We keep hearing the same thing from the firms that survey house plots. They still do screw weight sounding to JIS A 1221 by hand, and two people spend half a day stacking weights and counting half turns. I want us to build a wheeled automatic sounding machine that does it for them, about 200 a year, for around 1.2 million yen each in parts and labour. It has to put anything from 50 N to 1 kN on the rod, follow it when the ground gives way, turn it at 25 rpm with up to 210 N m, and pull the string back out with 1.5 kN. Load, torque, depth and half turns all get logged.

It takes the standard 33.3 mm screw point on 19 mm rods, 750 mm long with M14 joints, added one at a time; supply four rods and two points. Gripping and releasing a rod should take one gloved hand and less than 60 N, and the machine should be ready for the next rod within 7 seconds. If the power drops out, nothing may fall. The control box is a separate job: it runs off a site generator, has 1.6 kW for everything, and can give us 200 V three-phase from two inverters.

Crews wheel it down the side of a house, so no wider than 700 mm. In the van it can be 1.45 m high and 1.05 m long. Keep it under 180 kg with the rods and points, and let the heavy units come off without tools, because there will be steps. It lives outdoors in rain and mud, 0 to 45 °C.

# The design

**Where the kilonewton comes from**

The rod must feel up to 1 kN and keep feeling it when the ground suddenly gives way. A drive that pushes down needs at least 102 kg of machine above it as reaction, so the kilograms are there either way. I let them do the work directly: everything that travels is the test weight. The carriage weighs 1.1 kN. The extra tenth is for drag in guide and reducer, which I estimate at 90 N. The reducer's idling alone makes 0.25 × 20 / 0.0581 = 86 N, so the guide's share has to be measured, and trim plates added if the tenth falls short. The lift drive never pushes; it only holds back the share that the rod should not feel.

This settles where the drives go. A winch on the mast would keep the lift motor (7.5 kg), reducer (3.2 kg) and clutch (2 kg) off the carriage, and 13 kg of plain iron would have to replace them. From 165 kg that leaves 2 kg of the allowance. So both drives ride. Three hang-on weights, the heaviest 13 kg with its handles, four trim plates of just under 1 kg and a ballast bar of 3.6 kg make up the rest.

Height follows from the stroke. A 750 mm rod and 50 mm to regrip make 800 mm. With the carriage frame 100 mm off the floor at its lowest, a guide 333 mm high, 25 mm of spare and a 32 mm handle, the machine stands 1,290 mm high.

**Climbing and letting go**

A trapezoidal screw would not let the carriage sink freely, and a metre of milled rack costs more than I want to spend. Instead a 10B roller chain lies straight on the mast's back, and a 23-tooth sprocket climbs it. Its involute flanks keep the lever at 58.1 mm. Pull, carriage and drag together are 2.69 kN, or 156 N m at the sprocket. A 400 W motor gives 2.2 N m; through 79:1 at 92 % that is 160 N m, which is also the rating of the 20:1 planetary reducer.

Holding back through the same 79:1 would make the falling carriage spin up the motor. So there are two gear paths between motor and reducer. Lifting goes through a one-way clutch and gears of 57 and 45 teeth. For loading, the motor reverses, the one-way clutch runs free, and a pinion, idler and input gear of 20, 21 and 40 teeth drive a powder clutch that slips while pulling upward. To leave only 50 N on the rod it must hold (1,100 − 50) × 0.0581 / 20 = 3.1 N m; it is rated at 5. Ready to follow at 160 mm/s, it slips at 22 rad/s with the rod at rest, and 3.1 × 22 = 68 W turn to heat; whether it bears that at 45 °C must be settled with its maker. At module 2 both paths need the same 102 mm between shafts, so one milled aluminium plate carries all three centres, bored in one holding.

Without power the one-way clutch locks against the motor's 4 N m spring brake. Through 79:1 that is over 300 N m, against the 64 N m of the hanging carriage.

**A mast loaded from one side**

The rod stands 265 mm in front of the mast's centre. If the carriage's weight also hung that far forward, the mast would see (1.5 + 1.1) × 0.265 = 0.69 kN m. A 100 mm square tube with a 3.2 mm wall is weakest at its hand window. There, without help from the rails, it reaches about 41 MPa in bending. At the foot each rear M10 screw takes about 4.4 kN.

Profile rails with ball carriages dislike mud and strain the price. I weld two 32 mm cold-drawn square tubes to the mast and run eight sealed cam followers on them, at two heights 268 mm apart. The chain pulls from behind the mast, so the tilting couple at rated pull is at most 2.6 × 0.326 = 0.85 kN m, or 1.6 kN per follower. Eccentric studs take up the play, and four acetal pads on shims steady the carriage sideways.

**Gripping and turning the rod**

A friction chuck on a 19 mm rod would need 210 / (0.0095 × 0.15) = 147 kN of squeeze, which no hand can set. Three 14 mm balls in three grooves carry the torque by shape, at 5.7 kN each. A spring holds a sleeve over them. Pressed down 10 mm, the sleeve lets them out. The spring reaches 46 N and carries the sleeve's 10 N, so an even press takes 36 N.

Rods pass through the spindle, so the motor stands beside it. A 60:1 gearmotor drives a 10B chain under the deck, 15 to 27 teeth, for 108:1 in all. A freewheel lets the twisted point turn ahead by itself as it sinks. At full torque the chain pulls 3.1 kN, and the gearmotor is ordered for that overhung load.

Rods are 42CrMo4 bar at 43 HRC, with 1,200 MPa yield. At 210 N m I put the M14 stud at 885 MPa with dry joints. Oiled joints tighten further, so they are made up dry.

**Standing still, and rolling**

The runners reach 125 mm further forward than the rod, so pulling rods presses the base down inside its own footprint. Twist is harder. The machine without its rods weighs about 157 kg, so with 1 kN on the rod only about 540 N stays on the stand. At a friction of 0.5 it would need a mean lever of 0.78 m to hold 210 N m, and not even the wheels stand that far from the rod. The wheel legs slide out 170 mm for a test, which takes the wheels from 0.59 to 0.75 m from the rod. Fixed at that length the machine would be 1.10 m long in the van. The rest is left to pegs, for which the runners have four 12 mm holes.

**Making 200 a year**

No part justifies a mould or casting pattern at this number. Stand, mast and carriage are sawn tube and laser-cut plate, MAG welded. Covers are laser-cut and bent sheet. Gears, chuck spindle and sleeve are turned, hobbed or milled, then case hardened, with ground seats. Motors, clutches, reducer, encoder, gauged rings and connectors are bought; their sizes must be confirmed with the suppliers.

A gauged ring behind the reducer's flange reads the holding torque, and another under the chuck motor reads the rod's torque. An encoder gives depth at 0.37 mm per pulse, and 18 holes in the large sprocket count turns. One sleeved cable hangs from the carriage, with both motor feeds and the signals screened separately. A conduit with a plug feeds the chuck unit.

The carriage frame runs onto the mast from its foot before the mast is screwed into the stand. A stop is then screwed under each rail, below the followers, since the frame would otherwise slide off a freed mast. Lift unit and chuck unit are built on the bench and set on the frame, each held by two hand knobs. Two hooks under the lift unit share the chain's pull. Their shims are chosen on the coated frame, so a lift unit belongs to its frame. The rod wiper changes from below with four screws.

**Against the brief**

- Width: met, 630 of 700 mm, over the axles. Height: met, 1,290 of 1,450 mm. Length in the van: met, 930 of 1,050 mm.
- Mass: met, about 165 of 180 kg with four rods and two points, and 1 kg more with the pegs, added up from the drawn parts. The hub and the larger chuck motor must take the place of trim plates and ballast.
- Rods and points: met, four rods of 19 × 750 mm with M14 joints and two points of 33.3 mm.
- 50 N to 1 kN, following the ground: to be tested. The ring cannot see guide drag, which matters most at 50 N, so the control must allow for its measured size, and its scatter, which no control can take out, must prove small against 50 N. The one-way clutch also lets the carriage sink no faster than the reversed motor turns, about 160 mm/s, so in a sudden drop the rod can briefly lose load. That stays open: drop speeds in real ground must be measured, and the reverse speed raised if they are higher.
- 25 rpm and 210 N m: missed in combination. At 25 rpm the 400 W motor gives about 130 N m; at 210 N m it turns at about 16 rpm. A larger motor would cost money, mass and generator power. It must come all the same, at 750 W, since 400 × 210 / 130 = 646 W; trim plates and ballast can make way for its mass, but whether it fits the 265 − 52 − 50 = 163 mm between spindle housing and mast has to be checked.
- 1.5 kN pull: to be tested. On paper it needs 156 of 160 N m, and both drag and efficiency are estimates.
- Ready in 7 s: met for the lift, 800 mm at 160 mm/s in 5 s; the whole rod change is to be timed.
- No fall without power: met as drawn, over 300 N m against 64; to be tested again with the slipping hub that must be added.
- One hand under 60 N: 36 N pressed evenly; a press at one side, which I expect near 50 N, is to be tested.
- 1.6 kW: to be tested. Two 400 W motors leave half of it for losses, starting and the control box; with 750 W on the chuck, 450 W is left. At an assumed efficiency of 75 %, motor losses take 1,150 / 0.75 − 1,150 = 383 W of that, so the control box must not run both at full power. A test never needs it, since the lift motor then only drives the powder clutch.
- Logging: met on this side of the cable, where all four values have a sensor; the record itself is the control box's job.
- Heavy units off without tools: met for weights, lift unit and chuck unit, by knobs and plugs; missed for the mast, which four M10 screws hold in the stand. Quick-release pins must replace them and bear more than the motor's 130 % at starting, 4.4 × 1.3 × 160 / 156 = 5.9 kN at each rear corner. The stops under the rails keep the carriage frame on the freed mast, but it can still slide up, so the mast must be carried foot down. The pins' play has to be tested. The carrying masses are to be weighed.
- Rain, mud and temperature: to be tested.
- 1.2 million yen: not costed; parts and labour must be priced before release. The chain rack, tube rails and lack of moulds serve it.

A weak spot still open: the balls will bed into the grooves by some microns. Repeated runs at 210 N m must show that this stops; if it doesn't, the grooves must be made harder.

**A stand that can slew, a carriage that can drop**

The stand can slew at full torque unless the crew pegs it, so four pegs of 10 mm steel come with each machine. With no friction under the stand each takes 210 / (4 × 0.19) = 276 N. They reach 300 mm into the ground; how deep they must go in soft soil has to be tested.

The lift has no torque limiter: I estimate that a snatch at full speed gives up to 470 N m, against the reducer's emergency 480, so the rod's play must be taken up at creep speed. A broken reducer would drop the carriage, so a slipping hub must go between lift motor and reducer, with a setting still to be worked out, above the 1.3 × 160 = 208 N m of starting. The carriage then hangs by this hub too, so its grip when worn or greasy has to be tested.

The model that follows doesn't have this hub yet, nor the larger chuck motor and the mast's pins. All three hold up the release: the hub for the crew's safety, the others because the brief asks for them.

design.py (build123d, millimetres) builds the pieces and their assembly, and ends with product, the parts list, where each made piece names the folder of its shop programs. Its other words: bodies: what moves as one, the first standing still; joins: how the copies of a body hold; joints: a tree, each at 0 in the pose drawn; after: joints that move first; holds_by: the pair that keeps a setting, or hand, or load; stops: copies that meet at the end of a range; couples: gears, screws, belts and cables; springs: their two ends; order: each copy with the way it comes from, and how far; show: about six seconds of the product at work; comes_out: pulls right out; beside: lies by the product; digs: goes into the ground; yearly: how many are made in a year; spec: the ratings, loads, sizes and flows of such a product; drives: what moves each axis; tools: tool points with their payload; unit: two parts of one bought reducer or screw; harnesses: wires and cables with their ends, holds and runs, cut to length. Part 1 of 5:

FILE: design.py
"""Automatic screw weight sounding machine: a wheeled stand, a mast, and a 1 kN carriage that loads and turns a rod."""

import math

from build123d import *


SIDES = (1, -1)
UP, DOWN, RIGHT, LEFT, BACK, FRONT = (0, 0, 1), (0, 0, -1), (1, 0, 0), (-1, 0, 0), (0, 1, 0), (0, -1, 0)
LOW = (Align.CENTER, Align.CENTER, Align.MIN)
HIGH = (Align.CENTER, Align.CENTER, Align.MAX)
PITCH = {3: 0.5, 4: 0.7, 5: 0.8, 6: 1, 8: 1.25, 10: 1.5, 12: 1.75, 14: 2, 20: 2.5}
KEYWAYS = {12: (4, 7.8), 16: (5, 10.3), 24: (8, 15.3), 25: (4, 14.3), 36: (10, 21.3)}  # shaft: width, reach from the axis; the 25 is hollow and takes a small key
CLEAR = {3: 3.4, 4: 4.5, 5: 5.5, 6: 6.6, 8: 9, 10: 11}
CLINCH = {3: 4.2, 4: 5.4}  # holes for self-clinching nuts
SINK = {5: 11.4, 6: 13.6}  # countersinks for ISO 10642

# Stand
BASE_W = 434
RUNNER, RUNNER_WALL, RUNNER_FRONT, RUNNER_BACK = 60, 2.3, -390, 240
RUNNER_X = (BASE_W - RUNNER) / 2
SPAN = BASE_W - 2 * RUNNER
PEG_HOLE, PEG_YS = 12, (-372, -320)  # for the pegs, which hold the stand on slippery ground
PEG_D, PEG_L, PEG_GRIP, PEG_R = 10, 370, 45, 15
CLAMP_Y, CLAMP_BOLT_D, CLAMP_BOLT_L, CLAMP_HOLE = 72, 20, 45, 22
CROSS, CROSS_WALL, CROSS_Y = 30, 2, -220
SEAT_T, SEAT_FRONT, SEAT_BACK, SEAT_DEPTH = 4, -80, 108, 38
FLOOR_T, FLOOR_Z = 8, 34  # closes the seat to a box that takes the mast's 600 N m
CHEEK = (42, 45, 20)  # blocks that steady the mast sideways
CHEEK_SCREW_X, CHEEK_SCREW_Y = 80, 12
MAST_PLAY, CHEEK_PLAY = 0.8, 0.2
CENTRING_T, CENTRING_SCREW_X, PLATE_PAD = 6, 30, (90, 25, 8)
CENTRING_Z = RUNNER - CROSS - PLATE_PAD[2] - CENTRING_T

# Wheels
LEG, LEG_WALL, LEG_L, LEG_TRAVEL = 50, 3.2, 555, 170  # the legs are drawn out for a test
LEG_STOP = (30, 20, 4)  # meets the slackened clamp bolt; two more turns let the leg out
LEG_Z = RUNNER_WALL + LEG / 2
POST_TOP, CAP_T = 154, 2
TYRE_D, TYRE_W, BEAD_D, RIM_W, HUB_L = 250, 78, 100, 55, 70
AXLE_Y, AXLE_Z = 265, TYRE_D / 2  # the tyres bear beside the runners, and are drawn at their loaded radius
WHEEL_X, HUB_PLAY = 260, 0.1
HUB_START = WHEEL_X - RUNNER_X - HUB_L / 2

# Mast
MAST, MAST_WALL, MAST_TOP, FOOT_T, FOOT_SCREWS = 100, 3.2, 1208, 12, 60
MAST_Z = FLOOR_Z + FOOT_T
HAND_HOLE, HAND_HOLE_Z, SIGHT_HOLE, SIGHT_HOLE_Z = (84, 50), 496, 30, 412
MAST_BOSS_D, MAST_BOSS_L = 14, 83  # a tapped boss stands behind the round hole; it is welded flush into the back wall
HEIGHT, HANDLE_L, HANDLE_WALL = 1290, 400, 2
RAIL, RAIL_WALL, RAIL_R, RAIL_Z = 32, 3, 4, 75
RAIL_X = (MAST + RAIL) / 2
RAIL_PLUG_L, FRAME_STOP, FRAME_STOP_PLAY = 22, (26, 70, 6), 0.3  # the stops hold the carriage frame by its followers when the mast is lifted out
CHAIN_P, CHAIN_ROLLER, CHAIN_PIN, CHAIN_H = 15.875, 10.16, 5.08, 14.7  # ISO 606 10B-1
CHAIN_GAP, CHAIN_INNER, CHAIN_W = 9.65, 13.28, 19.6
STRIP, STRIP_GAP = (20, 3, 920), 1  # backs the chain, with room so that the sprocket cannot bind
CHAIN_Y = MAST / 2 + STRIP[1] + STRIP_GAP + CHAIN_H / 2
MAST_LINKS, CHAIN_Z = 61, 168
CHAIN_TOP = CHAIN_Z + MAST_LINKS * CHAIN_P
TENSION_BLOCK, TENSION_Z = (25, 22, 12), 128
DOG, DOG_STEP, DOG_X = (25, 10, 60), (20, 5, 25), 41.5  # only the step on the upper dog reaches the final limit switch

# Carriage frame; sizes that end in _H are heights above its underside
CARRIAGE_Z, LIFT_RANGE = 770, (-670, 130)  # the stroke is a rod and room to grip the next
BEAM_W, BEAM_H, BEAM_WALL, FRAME_FRONT, FRAME_BACK, END_T = 45, 75, 3.2, -390, 166, 4
SIDE_PLAY, PAD, PAD_PLAY = 0.4, (83, 36, 3), 0.2
SHIM_T = 1  # chosen from 0 to 2 to suit the width over the rails
PAD_X = MAST / 2 + RAIL + SIDE_PLAY
BEAM_IN = PAD_X + PAD[2] + SHIM_T
BEAM_X, BEAM_OUT = BEAM_IN + BEAM_W / 2, BEAM_IN + BEAM_W
WEB_YS, WEB_FOOT = (-56, 80), 28  # cross webs
GUIDE_T, GUIDE_W, GUIDE_LEG, GUIDE_H, GUIDE_TOP_T = 4, 100, 52, 327, 6
FOLLOWER_BLOCK = (83, 40, 20)
GUIDE_OUT = BEAM_IN + FOLLOWER_BLOCK[2] + GUIDE_T
FOLLOWER_D, FOLLOWER_W, FOLLOWER_STUD, FOLLOWER_X, FOLLOWER_HS = 26, 12, 45, 78, (33, 301)
ECCENTRIC = 0.3  # turning the studs opens each pair by up to 1.2: it is set free at the rail's widest place
FOLLOWER_Y = (RAIL + FOLLOWER_D) / 2 + 0.03 + ECCENTRIC
BOSS_D, SPACER_D, FOLLOWER_HOLE = 26, 16, 10  # H7
REST = (30, 24, 8)
REST_YS, PIN_Y = (-70, 145), -361
DECK_H, DECK_T = BEAM_H + REST[2], 8
DECK_TOP = DECK_H + DECK_T
CHUCK_KNOB_Y, LIFT_KNOB_X, LIFT_KNOB_Y, KNOB_BOSS_L = -278, 143, 34, 18
KNOB_LUG, KNOB_L, SPIGOT_HOLE, SPIGOT_D = (25, 36, 20), 40, 16, 15.8

# Lift unit; its plates are drawn in (y, height)
LIFT_LEFT, LIFT_RIGHT, LIFT_FRONT, LIFT_BACK, EAR_R = -169, 174, 72, 198, 18
GUIDE_LUG, GUIDE_LUG_SCREWS = (40, 29, 12), 20
SIDE_LUG_AT, REAR_LUG_AT = (BEAM_OUT + 0.6 + GUIDE_LUG[2] / 2, 96), (70, FRAME_BACK + GUIDE_LUG[2] / 2)
HOOK_T, HOOK_X, HOOK_H, HOOK_NOSE, HOOK_PLAY = 12, 22, 58, 12, 0.5  # two hooks in the rear cross web take the chain's pull
HOOK_Y, HOOK_L, HOOK_SCREWS = 105, 36, 20
HOOK_SHIM_T = 1.5  # chosen from 0 to 3 in steps of 0.5, for 0.3 to 0.8 of play on the coated frame
HOOK_LOW = HOOK_H - HOOK_PLAY - HOOK_NOSE
LIFT_TEETH, LIFT_TIP, SPROCKET_T = 23, 63.4, 9  # the tips pass 5 under the motor
BELL_D, BELL_BORE, BELL_WEB = 99, 93, 6  # the sprocket's hub goes over the reducer's nose; ISO 606 allows it 99.4
LIFT_R = LIFT_TEETH * CHAIN_P / 2 / math.pi
CLUTCH_AT = Vector(CHAIN_Y + LIFT_R, 160)
MODULE, BACKLASH = 2, 0.12
STOPPER_TEETH, TRANSMISSION_TEETH, PINION_TEETH, IDLER_TEETH, INPUT_TEETH = 57, 45, 20, 21, 40
REDUCER_RATIO = 20
TRAIN_ANGLE = 81  # the three gear axes lie on one line
TRAIN = Vector(1, 0).rotate(Axis.Z, TRAIN_ANGLE)
PINION_AT = CLUTCH_AT + TRAIN * MODULE * (STOPPER_TEETH + TRANSMISSION_TEETH) / 2
IDLER_AT = CLUTCH_AT + TRAIN * MODULE * (INPUT_TEETH + IDLER_TEETH) / 2
WALL_T, GEAR_PLATE_X, GEAR_PLATE_H, REDUCER_WALL_X = 12, -135, 321, -47
INNER_GEARS_X, STOPPER_X, TRANSMISSION_X = -137, -150, -151  # faces towards the gear plate
TRANSMISSION_W, TRANSMISSION_FACE, STOPPER_W, STOPPER_FACE, GEAR_HOLE = 13, 9, 15, 11, 16  # widths of hubs and teeth
PINION_WASHER_T, PINION_WASHER_SPIGOT = 1.5, 4
LOAD_RING, LOAD_RING_T, LOAD_RELIEF, CLUTCH_L = 124, 12, 1.5, 36
# A two-stage reducer of size 90 with an output flange to ISO 9409-1-50
REDUCER_D, REDUCER_L, REDUCER_FLANGE_D, REDUCER_FLANGE_T, REDUCER_PILOT = 90, 100, 118, 7, 95
OUTPUT_X, OUTPUT_RECESS, OUTPUT_RECESS_L, PILOT_PROUD = 14, 31.5, 5, 2
LOAD_RING_X = REDUCER_WALL_X + WALL_T
REDUCER_X = LOAD_RING_X + LOAD_RING_T
CLUTCH_PCD, REDUCER_PCD, OUTPUT_PCD, LOAD_SCREWS = 76, 109, 50, 100
LOAD_DOWELS, LOAD_OUTLET = [Vector(55, 36) * side for side in SIDES], Vector(66, -48)
# Oldham couplings: diameter, bore, length of a hub, length of the disc, width and height of a tenon
INPUT_COUPLING, ENCODER_COUPLING, COUPLING_GAP = (30, 12, 16, 9, 8, 3.5), (15, 6, 5.5, 4.6, 4, 1.8), 0.2
LIFT_MOTOR_OFFSET = 18
LIFT_MOTOR_BOLTS = [(side * 42, rise) for side in SIDES for rise in (-35, 46)]
TIE_POST_AT, TIE_PLATE_AT, TIE_PLATE, TIE_PLATE_SCREWS = (75, 228), (188, 173), (12, 70), 50  # they share the chain's tilt between both walls
TIE_L = REDUCER_WALL_X - GEAR_PLATE_X - WALL_T
TIE_SCREWS = [TIE_POST_AT, *[(TIE_PLATE_AT[0], TIE_PLATE_AT[1] + side * TIE_PLATE_SCREWS / 2) for side in SIDES]]
WALL_SCREW_YS, WALL_DOWEL_YS, DOWEL_HOLE = ((125, 155, 185), (81, 97, 160)), ((96, 170), (115, 144)), 5.1  # gear plate, reducer wall
COVER_T, COVER_SIDE_T, COVER_FRONT, COVER_H, COVER_SCREW_YS = 2, 3, 69, 325, (92, 177)  # the band stands 3 or more off every gear
COVER_LAP, COVER_SEAL_DROP = 10, 10  # the band laps over the gear plate, on a foam strip along its top and back
COVER_RIGHT, COVER_LOW, COVER_TOP_SCREW_Y = GEAR_PLATE_X + COVER_LAP, DECK_TOP + 1, (COVER_FRONT + LIFT_BACK) / 2
COVER_POST, COVER_POST_R, COVER_POST_HS, COVER_POST_HOLES, COVER_FRONT_XS = (12, 22), 2.5, (211, 303), 12, (-160, -130)
COVER_POSTS = [(COVER_FRONT + COVER_POST[0] / 2, h + COVER_POST_HOLES / 2) for h in COVER_POST_HS]
COVER_FRONT_SCREWS = [(x, h - COVER_POST_HOLES / 2) for h in COVER_POST_HS for x in COVER_FRONT_XS]
EDGE_H = DECK_H + DECK_T / 2
SIDE_HANDLE_AT, SIDE_HANDLE_SPAN = (133, 189), 96
LID_T, FRAME_T, FRAME_W, GASKET_T, GASKET_GAP = 3, 3, 7, 3, 2  # the foam is squeezed by a third
BOX_LEFT, BOX_RIGHT, BOX_H = 33, LIFT_RIGHT, 208
FRAME_X = BOX_RIGHT - GASKET_GAP - FRAME_T
BOX_FRONT, BOX_BACK, BOX_TOP = LIFT_FRONT - COVER_T, LIFT_BACK + COVER_T, BOX_H + COVER_T
BOX_SCREW_XS, BACK_SCREW_XS = (60, 167), (-100, 60, 164)
BOX_SCREWS = [(x, LIFT_FRONT, FRONT) for x in BOX_SCREW_XS] + [(x, LIFT_BACK, BACK) for x in BACK_SCREW_XS]
LID_SCREWS = ((188, 108), (188, 168), (102, 198))  # the third lies behind the handle
HOOD_T, HOOD_LEFT, HOOD_RIGHT, HOOD_BACK, HOOD_LOW, HOOD_H, HOOD_KNEE, HOOD_SLOPE = 1.5, 105, 181, 215, 211, 336, 296, 25
HOOD_SCREW_XS, HOOD_SCREW_H = (116, 165), 218
TAB_LEFT, TAB_H = HOOD_LEFT + 2, HOOD_SCREW_H + 7
BACK_LIP, BACK_RELIEF = 20, 3  # the back's top is folded in under the motor, and keeps fingers from the sprocket
VENT, VENT_AT, VENT_PITCH = (41, 4.5), (131, 260), (55, 10.5)
CHUCK_SOCKET_AT, CHUCK_SOCKET_SCREWS = (144, 184), 40
MAIN_SOCKET_AT, MAIN_SOCKET_SCREWS = (62, 140), (32, 70)  # heavy-duty connector size 6B
GLAND_AT, LEAD_GLAND_AT, ENCODER_PCD, ENCODER_PILOT = (112, 185), (184, 103), 46, 20
LIMIT_X, LIMIT_HS, FINAL_H, FINAL_TRIP = 48, (108, 174), 198, 8  # the final limit trips so far above the upper one
BOARD, BOARD_AT, BOARD_SCREWS, BOARD_LIFT = (76, 76, 1.6), (122, 126), (68, 68), 12
EARTH_BLOCK, EARTH_AT, EARTH_HS = (10, 16, 80), (140, 176), range(107, 164, 14)  # a screw for each earth wire, facing the lid
EARTH_STUD_AT, LOCK_WASHER = (152, 186), (4.3, 8, 0.8)
LEAD_CLIP_AT, DRAIN_AT = (-70, 191), (48, 140)
BASE_WINDOW, BASE_WINDOW_AT = (56, 40, 8), (-85, 108)  # drains and cools the powder clutch

# Chuck unit
ROD_Y, DECK_W, DECK_BACK = -265, 306, -56
DRIVE_TEETH, CHUCK_TEETH, LOOP_LINKS, CHAIN_CENTRES, LOOP_H = 15, 27, 38, 131.35, 56.5
MOTOR_X, MOTOR_OFFSET, MOTOR_FLANGE, MOTOR_BOLTS = -30, 13, 128, 106
LOOP_ANGLE = math.degrees(math.acos(MOTOR_X / CHAIN_CENTRES))
MOTOR_Y = ROD_Y + CHAIN_CENTRES * math.sin(math.radians(LOOP_ANGLE))
TORQUE_T, TORQUE_PCD = 14, 90
MOTOR_H = DECK_TOP + TORQUE_T
FREEWHEEL_BORE, FREEWHEEL_D, FREEWHEEL_L, FREEWHEEL_H = 40, 80, 22, 18  # CSK40PP
SHAFT_D, SHAFT_L, SHOULDER_H, SHAFT_KEY_L = 24, 50, 72, 45  # the rotation motor's shaft
BUSH, SHAFT_WASHER = (45, 50, 20), (CLEAR[8], 48, 3)  # bore, outside, length; the bush takes the chain's pull off the freewheel
TENSION = (-1, 5)  # how far the motor's slots let it tension the chain
HOUSING_D, HOUSING_PCD, PILOT_D = 104, 92, 74
BEARING_HS, BEARING_W, SEAL_HS = (99, 134), 18, (86, 160)  # 6208
SPINDLE_LOW, SPINDLE_KEY_H, SPRING_H, SPRING_L, CAP_H, CAP_L = 41, 72, 187, 28, 240, 22
SPINDLE_TOP, NOSE_D, CAP_THREAD = CAP_H + CAP_L - 2, 36, 32
SPINDLE_TAIL_D, SPINDLE_TAIL_H = 28, 25  # ends inside the mud sleeve
SPRING_D, SPRING_WIRE, SPRING_COILS, SPRING_FREE = 49, 2.5, 2.5, 47  # 30 N fitted and 46 N pressed, under a sleeve of 10 N
SLEEVE_H, SLEEVE_TRAVEL, SKIRT_L = 190, 10, 7  # the sleeve is guided over 57, from its skirt to its top
BALL_D, BALL_H, BALL_R, BALL_LIP = 14, 222, 12.3, 9.2  # against its track a ball is 0.3 clear of the groove's floor
TRACK_D = 14.5  # the sleeve's three ball tracks: 3.2 GPa at 210 N m
TRACK_R = BALL_R - (TRACK_D - BALL_D) / 2
POCKET_D, POCKET_R, POCKET_H, POCKET_RAMP = 16, 15.7, BALL_H + SLEEVE_TRAVEL, 6  # where the balls go when the sleeve is down
ARM_D, ARM_X, ARM_BACK, ARM_L, ARM_R, ARM_ANGLE, ARM_TIP = 20, 138, -272, 225, 30, 75, 18
CARRY_X, CARRY_Y, CARRY_SPAN = 138, -192, 110
GUARD_T, GUARD_W, GUARD_FRONT, GUARD_BACK, GUARD_H = 1.2, 168, -347, -79, 8
GUARD_SCREW_X, GUARD_SCREW_YS = 93, (-135, -240)
WIPER, WIPER_SQUEEZE, WIPER_DRAIN, WIPER_DRAIN_R = (18.4, 45, 3), 0.3, 3, 15.5  # bore, outside, thickness
MUD_BORE, MUD_SLEEVE_D, MUD_SLEEVE_L, MUD_FLANGE_T, WIPER_RING_D, WIPER_RING_T, WIPER_PCD = 36, 41, 30, 6, 64, 4.5, 55
BRACKET_T, BRACKET_X, BRACKET_Y, BRACKET_L, BRACKET_H = 2, 68, -234, 60, 166
BRACKET_SCREWS = [(BRACKET_X + 11, BRACKET_Y + side * 20) for side in SIDES]
CHUCK_SENSOR_AT = (53, -244)
COUNT_HOLES, COUNT_R, COUNT_ANGLE, COUNT_SCREW_R, COUNT_LEAD_R = 18, 45, -30, 58, 68
JUNCTION, JUNCTION_AT, JUNCTION_SCREWS, CONDUIT_AT = (70, 84, 32), (78, -150), 96, (88, -172)
MOTOR_GLAND_AT = (54, -124)
JUNCTION_LID, JUNCTION_MOTOR_X = 4, 97  # the motor's lead leaves by the back, in a loop that follows the motor along its slots
# The carriage weighs 1.1 kN: the tenth over the test load covers the drag of guide and reducer, and the powder clutch holds back what is left of it.
TRIM, TRIM_Y, TRIM_COUNT, TRIM_SCREWS = (196, 64, 10), -353, 4, 70
BALLAST, BALLAST_Y = (166, 35, 80), -366

# Weights, rod and point (JIS A 1221)
WEIGHT, WEIGHT_T, WEIGHT_R, WEIGHT_EDGE = 210, 36, 20, 2
GRIP_D, GRIP_X, GRIP_SPAN, GRIP_R, DISC_SEAT_X = 12, 161, 118, 18, 80
WEIGHT_H = DECK_TOP + ARM_D + GRIP_D / 2 - GRIP_SPAN / 2
WEIGHT_YS = [FRAME_FRONT - 0.3 - WEIGHT_T / 2 - k * (WEIGHT_T + 0.3) for k in range(3)]
ROD_D, ROD_L, STUD_D, STUD_L = 19, 750, 14, 20
ROD_HRC = 43  # bar for rods and points, yield 1200 MPa: at 210 N m a stud has 885 dry and 1010 oiled
# The grooves are wider than the balls, which at 210 N m bear on the flanks from 26 to 47 degrees, inside the rounded lips
GROOVE_TOP, GROOVE_L, GROOVE_D, GROOVE_DEPTH, GROOVE_LIP = 26, 40, 18, 4.5, 0.5
GROOVE_R = ROD_D / 2 - GROOVE_DEPTH + GROOVE_D / 2
BALL_RUN = round(math.sqrt(((GROOVE_D - BALL_D) / 2) ** 2 - (GROOVE_R - BALL_R) ** 2) - 0.05, 1)  # how far a ball runs into a groove's round end
ROD_PLAY, BALL_OUT = GROOVE_L + 2 * BALL_RUN, (ROD_D + BALL_D) / 2 - BALL_R
ROD_H = BALL_H - BALL_RUN + GROOVE_TOP - ROD_L
POINT_L, POINT_D, POINT_SQUARE, POINT_TIP, POINT_BELLY = 200, 33.3, 25, 3, 150
SPARE_RODS = ((299, -532, -1), (337, -455, -0.5), (362, -397, -0.6))
SPARE_POINT = (277, -532, 7)
SPARE_PEGS = [(-320 + 16 * k, -380 - 14 * k) for k in range(4)]


def along(point, way, x=None):
    """The place at point whose z runs along way."""
    return Plane(origin=point, x_dir=x, z_dir=way).location


def outline(points, plane=Plane.XY):
    """A closed figure; a third number chamfers that corner, or rounds it if negative."""
    with BuildSketch(plane) as figure:
        Polygon(*[p[:2] for p in points], align=None)
        for u, v, size in (p for p in points if len(p) == 3):
            corner = figure.vertices().sort_by_distance((u, v, 0))[0]
            if size > 0:
                chamfer(corner, size)
            else:
                fillet(corner, -size)
    return figure.sketch


def half_section(*points):
    """Half the section of a round piece, as (radius, z)."""
    return outline(points, Plane.XZ)


def ring_section(bore, outside, low, high, edge=0.5):
    return half_section((bore / 2, low, edge), (outside / 2, low, edge), (outside / 2, high, edge), (bore / 2, high, edge))


def tube_section(width, height, wall, plane=Plane.XY, radius=None):
    radius = radius or 2 * wall
    with BuildSketch(plane) as section:
        RectangleRounded(width, height, radius)
        RectangleRounded(width - 2 * wall, height - 2 * wall, radius - wall, mode=Mode.SUBTRACT)
    return section.sketch


def flange(start, end, outward, rise, length, t, wider=0):
    """A square bend of radius t and its leg. start to end: where the bend leaves the sheet's inner face; length counts from that face."""
    start, end = Vector(start), Vector(end)
    width = (end - start).length
    across = Plane(origin=(start + end) / 2, x_dir=outward, z_dir=Vector(outward).cross(Vector(rise)))
    with BuildPart() as leg:
        with BuildSketch(across):
            with Locations((0, t)):
                Circle(2 * t)
                Circle(t, mode=Mode.SUBTRACT)
                Rectangle(2 * t, 2 * t, align=(Align.MIN, Align.MAX), mode=Mode.INTERSECT)
        extrude(amount=width / 2, both=True)
        extrude(outline([(t, t), (2 * t, t), (2 * t, length), (t, length)], across), width / 2 + wider, both=True)
    return leg.part


def tapped(d, depth):
    """A blind tapped hole from z = 0 downward, drilled three pitches deeper."""
    core, floor = (d - PITCH[d]) / 2, -depth - 3 * PITCH[d]
    with BuildPart() as hole:
        revolve(half_section((0, 0), (d / 2, 0), (d / 2, -depth), (core, -depth), (core, floor), (0, floor)), Axis.Z)
    return hole.part


def keyway(width, top):
    """A hub's keyway to DIN 6885, towards +x."""
    return outline([(0, -width / 2), (top, -width / 2), (top, width / 2), (0, width / 2)])


def keyseat(width, length, floor, z):
    """The floor of a shaft's keyseat to DIN 6885, facing +x."""
    with BuildSketch(Plane.YZ.offset(floor)) as seat:
        with Locations((0, z)):
            SlotOverall(length, width, rotation=90)
    return seat.sketch


def radial(radius, degrees):
    return Vector(radius, 0).rotate(Axis.Z, degrees)


def gear_gaps(teeth, z=0):
    """The gaps of a 20 degree involute gear with a tooth on +x."""
    pitch = MODULE * teeth / 2
    base, root, tip = pitch * math.cos(math.radians(20)), pitch - 1.25 * MODULE, pitch + MODULE + 0.1

    def flank(r):
        roll = math.acos(base / r)
        half = (math.pi * MODULE + 2 * BACKLASH) / 4 / pitch + math.tan(roll) - roll - math.tan(math.radians(20)) + math.radians(20)
        return radial(r, math.degrees(half))

    foot = max(base, pitch - 0.9 * MODULE)
    upper = [flank(foot), flank((foot + tip) / 2), flank(tip)]
    heel = radial(root, math.degrees((upper[0].Y - 0.3) / foot))
    with BuildSketch() as gap:
        with BuildLine():
            Polyline((root, 0), heel, upper[0])
            ThreePointArc(*upper)
            Line(upper[2], (tip + 1, 0))
            mirror(about=Plane.XZ)
        make_face()
    with BuildSketch(Plane.XY.offset(z)) as gaps:
        with PolarLocations(0, teeth, 180 / teeth):
            add(gap.sketch)
    return gaps.sketch


def pitch_radius(teeth):
    return CHAIN_P / 2 / math.sin(math.pi / teeth)


def tip_radius(teeth):
    return round(pitch_radius(teeth) + 3.2, 1)


def sprocket_gap(teeth):
    """The gap of a sprocket to ISO 606, on +x."""
    seat, flank, half = 0.52 * CHAIN_ROLLER, 0.12 * CHAIN_ROLLER * (teeth + 2), 64 - 45 / teeth
    roller = Vector(pitch_radius(teeth), 0)
    centre = roller + radial(seat + flank, 180 - half)
    upper = [centre + radial(flank, -half + math.degrees(run / flank)) for run in (0, 3.5, 7)]
    lower = [Vector(p.X, -p.Y) for p in upper]
    with BuildSketch() as gap:
        with BuildLine():
            ThreePointArc(upper[0], roller - Vector(seat, 0), lower[0])
            ThreePointArc(*upper)
            ThreePointArc(*lower)
            Polyline(upper[2], roller + Vector(8, 0), lower[2])
        make_face()
    return gap.sketch


def rack_gap():
    """The gap of the lift sprocket, on +x. Its chain is straight, so the flanks are involutes of the pitch circle, in three arcs: the lever stays LIFT_R."""
    half, roll, root = math.degrees((CHAIN_ROLLER / 2 + 0.2) / LIFT_R), 9, LIFT_R - 0.7
    unwound = LIFT_R * math.radians(roll)
    with BuildSketch() as gap:
        with BuildLine():
            flank = Line(radial(root, half), radial(unwound / 2 / math.tan(math.radians(roll / 2)), half))
            for k in range(3):
                flank = JernArc(flank @ 1, flank % 1, unwound * (k + 0.5), roll)
            Line(flank @ 1, (LIFT_TIP + 4, 0))
            mirror(about=Plane.XZ)
            TangentArc(radial(root, half), radial(root, -half), tangent=radial(-1, half))
        make_face()
    return gap.sketch


def sprocket_gaps(gap, teeth):
    with BuildSketch(Plane.XY.offset(-SPROCKET_T / 2)) as gaps:
        with PolarLocations(0, teeth):
            add(gap)
    return gaps.sketch


# ---------------------------------------------------------------- stand


def make_runner():
    with BuildPart() as runner:
        extrude(tube_section(RUNNER, RUNNER, RUNNER_WALL, Plane.XZ.offset(-RUNNER_BACK)), RUNNER_BACK - RUNNER_FRONT)
        with Locations(*[(0, y) for y in PEG_YS]):
            Hole(PEG_HOLE / 2)
        with Locations((0, CLAMP_Y)):
            Cylinder(CLAMP_HOLE / 2, RUNNER, align=LOW, mode=Mode.SUBTRACT)
    return runner.part


def make_cross_tube():
    with BuildPart() as tube:
        extrude(tube_section(CROSS, CROSS, CROSS_WALL, Plane.YZ), SPAN / 2, both=True)
        with GridLocations(2 * CENTRING_SCREW_X, 0, 2, 1):
            Cylinder(5, CROSS, align=HIGH, mode=Mode.SUBTRACT)  # room for the screws' tips, and vents
    return tube.part


def make_mast_seat():
    front, back = SEAT_FRONT + 2 * SEAT_T, SEAT_BACK - 2 * SEAT_T
    with BuildPart() as seat:
        with Locations((0, (front + back) / 2)):
            Box(SPAN, back - front, SEAT_T, align=LOW)
        for y, outward in ((front, FRONT), (back, BACK)):
            add(flange((-SPAN / 2, y), (SPAN / 2, y), outward, DOWN, SEAT_DEPTH - SEAT_T, SEAT_T))
        with BuildSketch():
            RectangleRounded(MAST + 2 * MAST_PLAY, MAST + 2 * MAST_PLAY, 6)
            with GridLocations(2 * CHEEK_SCREW_X, 2 * CHEEK_SCREW_Y, 2, 2):
                Circle(CLEAR[6] / 2)
        extrude(amount=SEAT_T, mode=Mode.SUBTRACT)
    return seat.part


def make_seat_floor():
    with BuildPart() as floor:
        with Locations((0, (SEAT_FRONT + SEAT_BACK) / 2)):
            Box(SPAN, SEAT_BACK - SEAT_FRONT - 2 * SEAT_T, FLOOR_T, align=LOW)
        with GridLocations(FOOT_SCREWS, FOOT_SCREWS, 2, 2):
            Hole(CLEAR[10] / 2)
        Hole(6)  # drains the mast
        with Locations((0, (SEAT_FRONT + SEAT_BACK) / 2)), GridLocations(SPAN - 50, SEAT_BACK - SEAT_FRONT - 50, 2, 2):
            Hole(6)  # drain the seat
    return floor.part


def make_mast_cheek():
    with BuildPart() as cheek:
        Box(*CHEEK, align=(Align.MIN, Align.CENTER, Align.MAX))
        with Locations(*[(CHEEK_SCREW_X - MAST / 2 - CHEEK_PLAY, side * CHEEK_SCREW_Y) for side in SIDES]):
            Hole(3)
    return cheek.part


def make_plate_pad():
    with BuildPart() as pad:
        Box(*PLATE_PAD, align=LOW)
        with GridLocations(2 * CENTRING_SCREW_X, 0, 2, 1):
            Hole(4)
    return pad.part


def make_centring_plate():
    with BuildPart() as plate:
        with BuildSketch():
            add(outline([(-58, 60, -4), (-58, 0, -4), (-33, -32, -6), (-20, -32, -5), (-20, 0), (20, 0), (20, -32, -5), (33, -32, -6), (58, 0, -4), (58, 60, -4)]))
            Circle(22, mode=Mode.SUBTRACT)
            with PolarLocations(21, 3, 0, 270):
                RegularPolygon(5, 4, mode=Mode.SUBTRACT)  # three notches mark the rod's centre
            with Locations(*[(side * CENTRING_SCREW_X, CROSS_Y - ROD_Y) for side in SIDES]):
                Circle(CLEAR[8] / 2, mode=Mode.SUBTRACT)
        extrude(amount=CENTRING_T)
    return plate.part


HEEL = Plane(origin=(0, 0, 0), x_dir=RIGHT, z_dir=(0, 1, -1))  # the bevel keeps the heel inside the tyre when the machine is tipped


def make_wheel_leg():
    with BuildPart() as leg:
        extrude(tube_section(LEG, LEG, LEG_WALL, Plane.XZ.offset(-LEG)), LEG_L + LEG)
        split(bisect_by=HEEL, keep=Keep.BOTTOM)
    return leg.part


def make_heel_plate():
    with BuildPart() as plate:
        with BuildSketch():
            RectangleRounded(LEG - 2, round(LEG * math.sqrt(2)) - 5, 6)
        extrude(amount=CAP_T)
    return plate.part


def make_ground_peg():
    """Its point lies on z = 0; the bent grip turns it out of the soil."""
    with BuildPart() as peg:
        with BuildLine(Plane.XZ) as path:
            FilletPolyline((0, 0), (0, PEG_L), (PEG_GRIP, PEG_L), radius=PEG_R)
        with BuildSketch():
            Circle(PEG_D / 2)
        sweep(path=path.line)
        chamfer(peg.faces().sort_by(Axis.Z)[0].edge(), 3)
    return peg.part


def make_leg_stop():
    with BuildPart() as stop:
        with BuildSketch():
            RectangleRounded(*LEG_STOP[:2], 2)
        extrude(amount=LEG_STOP[2])
    return stop.part


def make_wheel_post():
    with BuildPart() as post:
        extrude(tube_section(LEG, LEG, LEG_WALL, Plane.XY.offset(LEG / 2)), POST_TOP - LEG_Z - LEG / 2)
        with Locations(along((0, 0, AXLE_Z - LEG_Z), RIGHT)):
            Hole(12)
    return post.part


def make_post_cap():
    with BuildPart() as cap:
        with BuildSketch():
            RectangleRounded(LEG - 1, LEG - 1, 6)
        extrude(amount=CAP_T)
    return cap.part


def make_stub_axle():
    inner, end = -LEG / 2 - 5, HUB_START + HUB_L + HUB_PLAY
    with BuildPart() as axle:
        revolve(half_section((0, inner), (11.95, inner, 1), (11.95, LEG / 2), (14.5, LEG / 2, 0.5), (14.5, HUB_START, 1), (9.98, HUB_START),
                             (9.98, end, 1), (6, end), (6, end + 20, 1.2), (0, end + 20)), Axis.Z)
    return axle.part


# ---------------------------------------------------------------- mast


def make_mast_tube():
    with BuildPart() as mast:
        extrude(tube_section(MAST, MAST, MAST_WALL), MAST_TOP - MAST_Z)
        with BuildSketch(Plane.XZ):
            with Locations((0, HAND_HOLE_Z - MAST_Z)):
                RectangleRounded(*HAND_HOLE, 5)
            with Locations((0, SIGHT_HOLE_Z - MAST_Z)):
                Circle(SIGHT_HOLE / 2)
        extrude(amount=MAST, mode=Mode.SUBTRACT)
        with Locations(along((0, 0, SIGHT_HOLE_Z - MAST_Z), BACK)):
            Hole(MAST_BOSS_D / 2 + 0.1)
    return mast.part


def make_mast_boss():
    with BuildPart() as boss:
        revolve(half_section((0, 0), (MAST_BOSS_D / 2, 0, 1.5), (MAST_BOSS_D / 2, MAST_BOSS_L, 0.5), (0, MAST_BOSS_L)), Axis.Z)
        with Locations((0, 0, MAST_BOSS_L)):
            add(tapped(8, 16), mode=Mode.SUBTRACT)
    return boss.part


def make_mast_foot():
    with BuildPart() as foot:
        with BuildSketch():
            RectangleRounded(MAST - 4, MAST - 4, 5)
        extrude(amount=FOOT_T)
        with GridLocations(FOOT_SCREWS, FOOT_SCREWS, 2, 2):
            Hole(5)
        Hole(7)  # drain
    return foot.part


def make_mast_cap():
    with BuildPart() as cap:
        with BuildSketch():
            RectangleRounded(MAST - 2, MAST - 2, 5.5)
        extrude(amount=CAP_T)
    return cap.part


def make_rail():
    with BuildPart() as rail:
        extrude(tube_section(RAIL, RAIL, RAIL_WALL, radius=RAIL_R), HEIGHT - RAIL - RAIL_Z)
    return rail.part


def make_rail_plug():
    """Takes the frame stop's screw; it is round, so that the rail drains past it."""
    with BuildPart() as plug:
        Cylinder(RAIL / 2 - RAIL_WALL - 0.1, RAIL_PLUG_L, align=LOW)
        with Locations(along((0, 0, 0), DOWN)):
            add(tapped(6, 15), mode=Mode.SUBTRACT)
    return plug.part


def make_frame_stop():
    """The mast's wall keeps it from turning on its screw."""
    with BuildPart() as stop:
        Box(*FRAME_STOP, align=(Align.MIN, Align.CENTER, Align.MIN))
        with Locations(along((RAIL_X - MAST / 2 - FRAME_STOP_PLAY, 0, 0), DOWN)):
            CounterSinkHole(CLEAR[6] / 2, SINK[6] / 2, counter_sink_angle=90)
    return stop.part


def make_top_handle():
    with BuildPart() as handle:
        extrude(tube_section(RAIL, RAIL, HANDLE_WALL, Plane.YZ, 3), HANDLE_L / 2 - CAP_T, both=True)
        with GridLocations(2 * RAIL_X, 0, 2, 1):
            Cylinder(3, RAIL, align=HIGH, mode=Mode.SUBTRACT)  # vents into the rails
    return handle.part


def make_handle_cap():
    with BuildPart() as cap:
        with BuildSketch():
            RectangleRounded(RAIL - 1, RAIL - 1, 2.5)
        extrude(amount=CAP_T)
    return cap.part


def make_chain_strip():
    with BuildPart() as strip:
        Box(*STRIP)
    return strip.part


def make_chain_lug():
    wall = MAST / 2 - CHAIN_Y
    with BuildPart() as lug:
        extrude(outline([(wall, -7.5), (8, -7.5, -6), (8, 25, -10), (wall + 6, 52), (wall, 52)]), 6, both=True)
        Hole(2.6)
    return lug.part


def make_tension_block():
    with BuildPart() as block:
        Box(*TENSION_BLOCK, align=(Align.CENTER, Align.MIN, Align.MIN))
        with Locations((0, CHAIN_Y - MAST / 2)):
            Hole(CLEAR[8] / 2)
    return block.part


def make_limit_dog(size=DOG):
    with BuildPart() as dog:
        Box(*size, align=(Align.CENTER, Align.MIN, Align.MIN))
    return dog.part


def make_dog_step():
    return make_limit_dog(DOG_STEP)


# ---------------------------------------------------------------- carriage frame


def make_side_beam():
    with BuildPart() as beam:
        extrude(tube_section(BEAM_W, BEAM_H, BEAM_WALL, Plane.XZ.offset(END_T - FRAME_BACK)), FRAME_BACK - FRAME_FRONT - 2 * END_T)
        with Locations(*[along((0, side * FOLLOWER_Y, FOLLOWER_HS[0] - BEAM_H / 2), RIGHT) for side in SIDES]):
            Hole(BOSS_D / 2 + 0.15)
        with Locations((0, CHUCK_KNOB_Y), (0, PIN_Y)):
            Cylinder(SPIGOT_HOLE / 2, BEAM_H, align=LOW, mode=Mode.SUBTRACT)
    return beam.part


def make_end_plate():
    with BuildPart() as plate:
        with BuildSketch():
            RectangleRounded(2 * BEAM_OUT - 1, BEAM_H - 1, 4)
            RectangleRounded(90, 32, 8, mode=Mode.SUBTRACT)  # hand hole
        extrude(amount=END_T)
    return plate.part


def make_cross_web():
    with BuildPart() as web:
        extrude(outline([(-BEAM_IN, 2 * END_T), (BEAM_IN, 2 * END_T), (BEAM_IN, BEAM_H - 4), (-BEAM_IN, BEAM_H - 4)]), END_T)
        add(flange((-BEAM_IN, 2 * END_T, END_T), (BEAM_IN, 2 * END_T, END_T), FRONT, UP, WEB_FOOT - END_T, END_T))
        with BuildSketch():
            with Locations((0, HOOK_H)), GridLocations(2 * HOOK_X, 0, 2, 1):
                RectangleRounded(HOOK_T + 6, HOOK_NOSE + 3, 2, align=(Align.CENTER, Align.MAX))
        extrude(amount=END_T, mode=Mode.SUBTRACT)
    return web.part


def make_guide_channel():
    flat, length = GUIDE_W / 2 - 2 * GUIDE_T, GUIDE_H - BEAM_H
    with BuildPart() as channel:
        Box(2 * flat, length, GUIDE_T, align=(Align.CENTER, Align.MIN, Align.MAX))
        for side in SIDES:
            add(flange((side * flat, 0, -GUIDE_T), (side * flat, length, -GUIDE_T), (side, 0, 0), DOWN, GUIDE_LEG - GUIDE_T, GUIDE_T))
        with Locations(*[(side * FOLLOWER_Y, FOLLOWER_HS[1] - BEAM_H) for side in SIDES]):
            Hole(FOLLOWER_HOLE / 2)
    return channel.part


def make_guide_top():
    edge, rail, mast = GUIDE_OUT + 1, PAD_X + 3, MAST / 2 + 4
    right = [(mast, -mast, -5), (mast, -20), (rail, -20, -3), (rail, 20, -3), (mast + 3, 20), (mast + 3, 74, -5)]
    with BuildPart() as top:
        extrude(outline([(-edge, -68, -18), (edge, -68, -18), (edge, 54, -10), (70, 86, -10), (-70, 86, -10), (-edge, 54, -10)]), GUIDE_TOP_T)
        extrude(outline(right + [(-x, *rest) for x, *rest in reversed(right)]), GUIDE_TOP_T, mode=Mode.SUBTRACT)
    return top.part


def make_follower_boss():
    bore, floor = FOLLOWER_HOLE / 2, GUIDE_OUT - BEAM_IN
    with BuildPart() as boss:
        revolve(half_section((bore, 0), (BOSS_D / 2, 0, 0.5), (BOSS_D / 2, BEAM_W, 0.5), (10.5, BEAM_W), (10.5, floor), (bore, floor)), Axis.Z)
    return boss.part


def make_follower_block():
    """Spreads the upper followers' bending over the channel's width."""
    with BuildPart() as block:
        Box(*FOLLOWER_BLOCK, align=LOW)
        with GridLocations(2 * FOLLOWER_Y, 0, 2, 1):
            Hole(FOLLOWER_HOLE / 2)
    return block.part


def make_follower_spacer():
    """Sets a follower out to the rail and clamps the shim; its collar keeps the side pad without clamping it."""
    collar, length = PAD_X - PAD_PLAY - FOLLOWER_X, BEAM_IN - SHIM_T - FOLLOWER_X
    with BuildPart() as spacer:
        revolve(half_section((5.1, 0), (11, 0, 0.3), (11, collar, 0.3), (SPACER_D / 2, collar), (SPACER_D / 2, length, 0.5), (5.1, length)), Axis.Z)
    return spacer.part


def make_side_pad():
    with BuildPart() as pad:
        with BuildSketch():
            RectangleRounded(*PAD[:2], 4)
            with GridLocations(2 * FOLLOWER_Y + SPACER_D, 0, 2, 1):
                SlotCenterToCenter(SPACER_D, SPACER_D + 0.8, mode=Mode.SUBTRACT)
        extrude(amount=PAD[2])
    return pad.part


def make_pad_shim():
    with BuildPart() as shim:
        with BuildSketch():
            RectangleRounded(*PAD[:2], 4)
            with GridLocations(2 * FOLLOWER_Y, 0, 2, 1):
                Circle(FOLLOWER_HOLE / 2 + 0.25, mode=Mode.SUBTRACT)
        extrude(amount=SHIM_T)
    return shim.part


def make_rest_pad():
    with BuildPart() as pad:
        with BuildSketch():
            RectangleRounded(*REST[:2], 3)
        extrude(amount=REST[2])
    return pad.part


def make_knob_pad():
    with BuildPart() as pad:
        revolve(half_section((5, -6), (SPIGOT_D / 2, -6, 0.5), (SPIGOT_D / 2, 0), (REST[0] / 2, 0), (REST[0] / 2, REST[2], 0.5), (5, REST[2])), Axis.Z)
    return pad.part


def make_locating_pin():
    top = REST[2] + DECK_T + 2
    with BuildPart() as pin:
        revolve(half_section((0, -3), (SPIGOT_D / 2, -3, 0.5), (SPIGOT_D / 2, 0), (10, 0), (10, REST[2], 0.5), (4.9, REST[2]), (4.9, top, 1.5), (0, top)), Axis.Z)
    return pin.part


def make_knob_lug():
    with BuildPart() as lug:
        Box(*KNOB_LUG, align=(Align.MIN, Align.CENTER, Align.MAX))
        with Locations((LIFT_KNOB_X - BEAM_OUT, 0)):
            Hole(5)
    return lug.part


# ---------------------------------------------------------------- lift unit

WALL_XS = (GEAR_PLATE_X + WALL_T / 2, REDUCER_WALL_X + WALL_T / 2)
WALL_SCREWS, WALL_DOWELS = ([(x, y) for x, ys in zip(WALL_XS, rows) for y in ys] for rows in (WALL_SCREW_YS, WALL_DOWEL_YS))
LUG_PLACES = [Pos(side * SIDE_LUG_AT[0], SIDE_LUG_AT[1]) * Rot(0, 0, 90) for side in SIDES] + [Pos(side * REAR_LUG_AT[0], REAR_LUG_AT[1]) for side in SIDES]
# The left lug lies under the gear plate: its screws are countersunk, and the other lugs are set from it.
LUG_SCREW_PLACES, SUNK_LUG_SCREW_PLACES = ([LUG_PLACES[k] * Pos(side * GUIDE_LUG_SCREWS / 2, 0) for k in lugs for side in SIDES] for lugs in ((0, 2, 3), (1,)))
BOARD_POSTS = [(BOARD_AT[0] + a * BOARD_SCREWS[0] / 2, BOARD_AT[1] + b * BOARD_SCREWS[1] / 2) for a in SIDES for b in SIDES]
CLIP_REACH = 11
CLIP_SCREW_AT = (LEAD_CLIP_AT[0], LEAD_CLIP_AT[1] - CLIP_REACH)


def make_lift_base():
    with BuildPart() as base:
        with BuildSketch():
            add(outline([(LIFT_LEFT, LIFT_FRONT, -3), (-16, LIFT_FRONT), (-10, LIFT_FRONT + 6), (10, LIFT_FRONT + 6), (16, LIFT_FRONT),
                         (LIFT_RIGHT, LIFT_FRONT), (LIFT_RIGHT, LIFT_BACK), (LIFT_LEFT, LIFT_BACK, -3)]))
            with Locations(*[(side * LIFT_KNOB_X, LIFT_FRONT) for side in SIDES]):
                SlotCenterToCenter(2 * (LIFT_FRONT - LIFT_KNOB_Y), 2 * EAR_R, rotation=90)
            with Locations((0, CLUTCH_AT.X)):
                SlotOverall(30, 11, rotation=90, mode=Mode.SUBTRACT)  # lets mud from the sprocket fall
            with Locations(BASE_WINDOW_AT):
                RectangleRounded(*BASE_WINDOW, mode=Mode.SUBTRACT)
        extrude(amount=DECK_T)
        with Locations(*[(side * LIFT_KNOB_X, LIFT_KNOB_Y) for side in SIDES]):
            Hole(CLEAR[10] / 2)
        with Locations(*LUG_SCREW_PLACES):
            Hole(CLEAR[6] / 2)
        with Locations(*[along((x, y, 0), DOWN) for x, y in WALL_SCREWS], *[place * Pos(0, 0, DECK_T) for place in SUNK_LUG_SCREW_PLACES]):
            CounterSinkHole(CLEAR[6] / 2, SINK[6] / 2, counter_sink_angle=90)
        with Locations(*WALL_DOWELS):
            Hole(2.5)
        with Locations((0, HOOK_Y)), GridLocations(2 * HOOK_X, HOOK_SCREWS, 2, 2):
            Hole(3)
        with Locations(CLIP_SCREW_AT):
            Hole(2)
        with Locations(*BOARD_POSTS):
            Hole(CLEAR[3] / 2)
        with Locations(DRAIN_AT):
            Hole(5)
        edges = [along((x, y, DECK_T / 2), way) for x, way in ((LIFT_LEFT, LEFT), (LIFT_RIGHT, RIGHT)) for y in COVER_SCREW_YS]
        edges += [along((x, y, DECK_T / 2), way) for x, y, way in BOX_SCREWS]
        with Locations(*edges):
            add(tapped(4, 8), mode=Mode.SUBTRACT)
    return base.part


def make_lift_hook():
    """Its nose goes through the rear cross web, and leads in on a slope."""
    web, top, seat = WEB_YS[1], HOOK_H - HOOK_PLAY, DECK_H - HOOK_SHIM_T
    throat, back = HOOK_Y - HOOK_L / 2, HOOK_Y + HOOK_L / 2
    with BuildPart() as hook:
        extrude(outline([(throat, seat), (throat, top, -2), (web - 1, top), (web - 8, top - 3), (web - 8, HOOK_LOW, 2), (back, HOOK_LOW, -2), (back, seat)]),
                HOOK_T, dir=UP)
        with Locations(*[along((HOOK_Y + side * HOOK_SCREWS / 2, seat, HOOK_T / 2), BACK) for side in SIDES]):
            Hole(CLEAR[6] / 2)
    return hook.part


def make_hook_shim():
    with BuildPart() as shim:
        with BuildSketch():
            RectangleRounded(HOOK_T, HOOK_L, 1)
            with GridLocations(0, HOOK_SCREWS, 1, 2):
                Circle(CLEAR[6] / 2, mode=Mode.SUBTRACT)
        extrude(amount=HOOK_SHIM_T)
    return shim.part


def make_earth_block():
    with BuildPart() as block:
        Box(*EARTH_BLOCK, align=(Align.MAX, Align.CENTER, Align.MIN))
        with Locations(*[along((0, 0, h - DECK_TOP), RIGHT) for h in EARTH_HS]):
            Hole(2)
    return block.part


def make_guide_lug():
    half, drop = GUIDE_LUG[0] / 2, GUIDE_LUG[1]
    with BuildPart() as lug:
        extrude(outline([(-half, 0), (-half, -drop, -7), (half, -drop, -7), (half, 0)], Plane.XZ), GUIDE_LUG[2] / 2, both=True)
        with GridLocations(GUIDE_LUG_SCREWS, 0, 2, 1):
            add(tapped(6, 14), mode=Mode.SUBTRACT)
    return lug.part


def make_lift_knob_boss():
    with BuildPart() as boss:
        revolve(ring_section(CLEAR[10], 2 * EAR_R - 1, 0, KNOB_BOSS_L), Axis.Z)
    return boss.part


def wall_foot_holes(wall):
    """Screw and dowel holes in the lower edge of the gear plate (0) or the reducer wall (1)."""
    with BuildPart() as holes:
        with Locations(*[along((y, DECK_TOP, WALL_T / 2), FRONT) for y in WALL_SCREW_YS[wall]]):
            add(tapped(6, 14))
        with Locations(*[along((y, DECK_TOP, WALL_T / 2), FRONT) for y in WALL_DOWEL_YS[wall]]):
            Cylinder(DOWEL_HOLE / 2, 10, align=HIGH)
    return holes.part


def cover_outline(grown, low):
    """The inside of the gear cover's band from the height low upward, grown all round."""
    front, back, top, radius = COVER_FRONT - grown, LIFT_BACK + grown, COVER_H - COVER_T + grown, COVER_T + abs(grown)
    return outline([(front, low), (back, low), (back, top, -radius), (front, top, -radius)])


def make_gear_plate():
    edge = COVER_FRONT_XS[1] - GEAR_PLATE_X
    with BuildPart() as plate:
        with BuildSketch():
            add(cover_outline(-GASKET_GAP, DECK_TOP))
            with Locations((COVER_FRONT, DECK_TOP)):  # below the foam the front edge locates the cover
                Rectangle(2 * GASKET_GAP, GEAR_PLATE_H - COVER_SEAL_DROP - DECK_TOP, align=Align.MIN)
        extrude(amount=WALL_T)
        with Locations(along(CLUTCH_AT, DOWN, RIGHT)):
            Hole(25)
            with PolarLocations(CLUTCH_PCD / 2, 4, 45):
                CounterSinkHole(CLEAR[5] / 2, SINK[5] / 2, counter_sink_angle=90)
        with Locations(PINION_AT):
            Hole(25)
            with Locations(*LIFT_MOTOR_BOLTS):
                Hole(CLEAR[8] / 2)
        with Locations(IDLER_AT):
            Hole(6)
        with Locations(*TIE_SCREWS):
            Hole(CLEAR[6] / 2)
        with Locations(*COVER_POSTS):
            Hole(CLEAR[4] / 2)
        with Locations(along((COVER_TOP_SCREW_Y, GEAR_PLATE_H, edge), BACK), *[along((COVER_FRONT, h, edge), LEFT) for _, h in COVER_FRONT_SCREWS[1::2]]):
            add(tapped(4, 10), mode=Mode.SUBTRACT)
        add(wall_foot_holes(0), mode=Mode.SUBTRACT)
    return plate.part


def make_reducer_wall():
    with BuildPart() as wall:
        extrude(outline([(LIFT_FRONT, DECK_TOP), (172, DECK_TOP), (181, 100, -8), (181, 120, -8), (196, 135, -8), (196, 221, -10), (81, 221, -3), (81, 235, -6),
                         (58, 235, -8), (58, 101, -8)]), WALL_T)
        with Locations(CLUTCH_AT):
            Hole(REDUCER_D / 2 + 2)  # only the load ring may hold the reducer
            with GridLocations(LOAD_SCREWS, LOAD_SCREWS, 2, 2):
                Hole(4)
            with Locations(*LOAD_DOWELS):
                Hole(2.5)
        with Locations(*TIE_SCREWS):
            Hole(CLEAR[6] / 2)
        add(wall_foot_holes(1), mode=Mode.SUBTRACT)
    return wall.part


def make_tie_post():
    with BuildPart() as post:
        revolve(half_section((0, 0), (6, 0, 0.5), (6, TIE_L, 0.5), (0, TIE_L)), Axis.Z)
        with Locations(along((0, 0, 0), DOWN), (0, 0, TIE_L)):
            add(tapped(6, 15), mode=Mode.SUBTRACT)
    return post.part

def make_tie_plate():
    with BuildPart() as plate:
        Box(*TIE_PLATE, TIE_L, align=LOW)
        with Locations(along((0, 0, 0), DOWN, RIGHT), (0, 0, TIE_L)), GridLocations(0, TIE_PLATE_SCREWS, 1, 2):
            add(tapped(6, 15), mode=Mode.SUBTRACT)
    return plate.part


def make_pinion_shaft():
    """A sleeve on the motor's shaft: the pinion, and the seat of the one-way clutch."""
    tip, seat = MODULE * (PINION_TEETH + 2) / 2, INNER_GEARS_X - STOPPER_X
    with BuildPart() as pinion:
        revolve(half_section((8, -1, 0.5), (tip, -1, 0.5), (tip, 11, 0.5), (15, 11), (15, seat), (12.51, seat), (12.51, seat + 15, 0.5), (8, seat + 15, 0.5)), Axis.Z)
        extrude(gear_gaps(PINION_TEETH, -1), 12, mode=Mode.SUBTRACT)
        extrude(keyway(*KEYWAYS[16]), 40, both=True, mode=Mode.SUBTRACT)
    return pinion.part


def make_pinion_washer():
    """Keeps the pinion and the one-way clutch on the motor's shaft; its screw lies flush."""
    top, low = PINION_WASHER_T, -PINION_WASHER_SPIGOT
    with BuildPart() as washer:
        revolve(half_section((CLEAR[5] / 2, low), (7.9, low, 0.3), (7.9, 0), (15, 0), (15, top, 0.3), (CLEAR[5] / 2, top, (SINK[5] - CLEAR[5]) / 2)), Axis.Z)
    return washer.part


def spur_gear(teeth, bore, width, face=None):
    """With a face narrower than the hub, its web has six holes."""
    tip, hub = MODULE * (teeth + 2) / 2, bore / 2 + 6
    with BuildPart() as gear:
        if face:
            revolve(half_section((bore / 2, 0, 0.5), (tip, 0, 0.5), (tip, face, 0.5), (hub, face, -1), (hub, width, 0.5), (bore / 2, width, 0.5)), Axis.Z)
            with PolarLocations((hub + tip) / 2 - MODULE, 6, 30):
                Hole(GEAR_HOLE / 2)
        else:
            revolve(ring_section(bore, 2 * tip, 0, width), Axis.Z)
        extrude(gear_gaps(teeth), width, mode=Mode.SUBTRACT)
        if bore in KEYWAYS:
            extrude(keyway(*KEYWAYS[bore]), width, mode=Mode.SUBTRACT)
    return gear.part


def make_stopper_gear():
    return spur_gear(STOPPER_TEETH, 51.97, STOPPER_W, STOPPER_FACE)


def make_transmission_gear():
    return spur_gear(TRANSMISSION_TEETH, 12, TRANSMISSION_W, TRANSMISSION_FACE)


def make_input_gear():
    return spur_gear(INPUT_TEETH, 25, 10)


def make_idler_gear():
    tip = MODULE * (IDLER_TEETH + 2) / 2
    with BuildPart() as idler:
        revolve(half_section((12.995, 0, 0.5), (tip, 0, 0.5), (tip, 10, 0.5), (11, 10), (11, 8), (12.995, 8)), Axis.Z)  # seat of a 6000 bearing
        extrude(gear_gaps(IDLER_TEETH), 10, mode=Mode.SUBTRACT)
    return idler.part


def make_idler_pin():
    plate = INNER_GEARS_X - GEAR_PLATE_X
    with BuildPart() as pin:
        revolve(half_section((0, plate - 11), (6.02, plate - 11, 0.8), (6.02, plate), (7.5, plate), (7.5, 0), (5, 0),
                             (5, 8), (4.8, 8), (4.8, 9.1), (5, 9.1), (5, 11, 0.5), (0, 11)), Axis.Z)  # groove to DIN 471
    return pin.part


def make_lift_sprocket():
    """A bell over the reducer's nose: the teeth run in the plane of the output bearing."""
    half, bore, top = SPROCKET_T / 2, OUTPUT_RECESS / 2 + 0.05, OUTPUT_X + BELL_WEB
    with BuildPart() as sprocket:
        revolve(half_section((bore, OUTPUT_X, 0.3), (BELL_BORE / 2, OUTPUT_X, -2), (BELL_BORE / 2, -half, 0.5), (LIFT_TIP - 4, -half), (LIFT_TIP, 1 - half),
                             (LIFT_TIP, half - 1), (LIFT_TIP - 4, half), (BELL_D / 2, half, -0.8), (BELL_D / 2, top, 1), (bore, top, 0.5)), Axis.Z)
        extrude(sprocket_gaps(rack_gap(), LIFT_TEETH), SPROCKET_T, mode=Mode.SUBTRACT)
        with PolarLocations(OUTPUT_PCD / 2, 8):
            Hole(CLEAR[6] / 2)
    return sprocket.part


def make_sprocket_pilot():
    """Pressed into the reducer's flange: it centres the sprocket, and its pin drives the encoder."""
    seat, pin, top = OUTPUT_RECESS / 2 + 0.025, ENCODER_COUPLING[1] / 2, PILOT_PROUD + ENCODER_COUPLING[2] - 0.5
    with BuildPart() as pilot:
        revolve(half_section((0, -OUTPUT_RECESS_L), (seat, -OUTPUT_RECESS_L, 0.5), (seat, PILOT_PROUD, 0.3), (pin, PILOT_PROUD), (pin, top, 0.3), (0, top)), Axis.Z)
    return pilot.part


def make_cover_post():
    """Lies in the gear cover's front corner; its z runs from the gear plate to the cover."""
    length = GEAR_PLATE_X - LIFT_LEFT
    with BuildPart() as post:
        Box(*COVER_POST, length, align=LOW)
        fillet(post.edges().filter_by(Axis.Y), COVER_POST_R)
        with Locations(along((0, COVER_POST_HOLES / 2, 0), DOWN), (0, COVER_POST_HOLES / 2, length)):
            add(tapped(4, 10), mode=Mode.SUBTRACT)
        with Locations(along((0, -COVER_POST_HOLES / 2, GEAR_PLATE_X - COVER_FRONT_XS[0]), RIGHT)):
            Hole(2)
    return post.part


def make_gear_cover():
    """The side of the gear case, which carries a handle."""
    with BuildPart() as cover:
        extrude(cover_outline(COVER_T, DECK_H - 2), COVER_SIDE_T)
        with Locations(*COVER_POSTS, *[(y, EDGE_H) for y in COVER_SCREW_YS]):
            Hole(CLEAR[4] / 2)
        with Locations(SIDE_HANDLE_AT), GridLocations(SIDE_HANDLE_SPAN, 0, 2, 1):
            Hole(CLEAR[5] / 2)
    return cover.part


def make_cover_band():
    """Front, top and back of the gear case in one strip, welded tight to its side. The case drains under both ends."""
    t, top = COVER_T, COVER_H - COVER_T
    front, back = COVER_FRONT + t, LIFT_BACK - t
    with BuildPart() as band:
        extrude(outline([(LIFT_LEFT, front), (COVER_RIGHT, front), (COVER_RIGHT, back), (LIFT_LEFT, back)]), t)
        for y, outward in ((front, FRONT), (back, BACK)):
            add(flange((LIFT_LEFT, y), (COVER_RIGHT, y), outward, DOWN, top - COVER_LOW, t))
        with Locations((COVER_FRONT_XS[1], COVER_TOP_SCREW_Y), *[along((x, COVER_FRONT, h - top), FRONT) for x, h in COVER_FRONT_SCREWS]):
            Cylinder(CLEAR[4] / 2, t, align=LOW, mode=Mode.SUBTRACT)
    return band.part


def make_cover_seal():
    """Stuck on the gear plate's edge, from below its upper front corner to its foot at the back."""
    with BuildPart() as seal:
        with BuildSketch():
            add(cover_outline(GASKET_T - GASKET_GAP, DECK_TOP))
            add(cover_outline(-GASKET_GAP, DECK_TOP), mode=Mode.SUBTRACT)
            with Locations((COVER_FRONT, GEAR_PLATE_H - COVER_SEAL_DROP)):
                Rectangle(2 * GASKET_T, GEAR_PLATE_H, align=(Align.CENTER, Align.MAX), mode=Mode.SUBTRACT)
        extrude(amount=COVER_LAP)
        with Locations(along((COVER_TOP_SCREW_Y, GEAR_PLATE_H, COVER_FRONT_XS[1] - GEAR_PLATE_X), BACK)):
            Hole(2)
    return seal.part
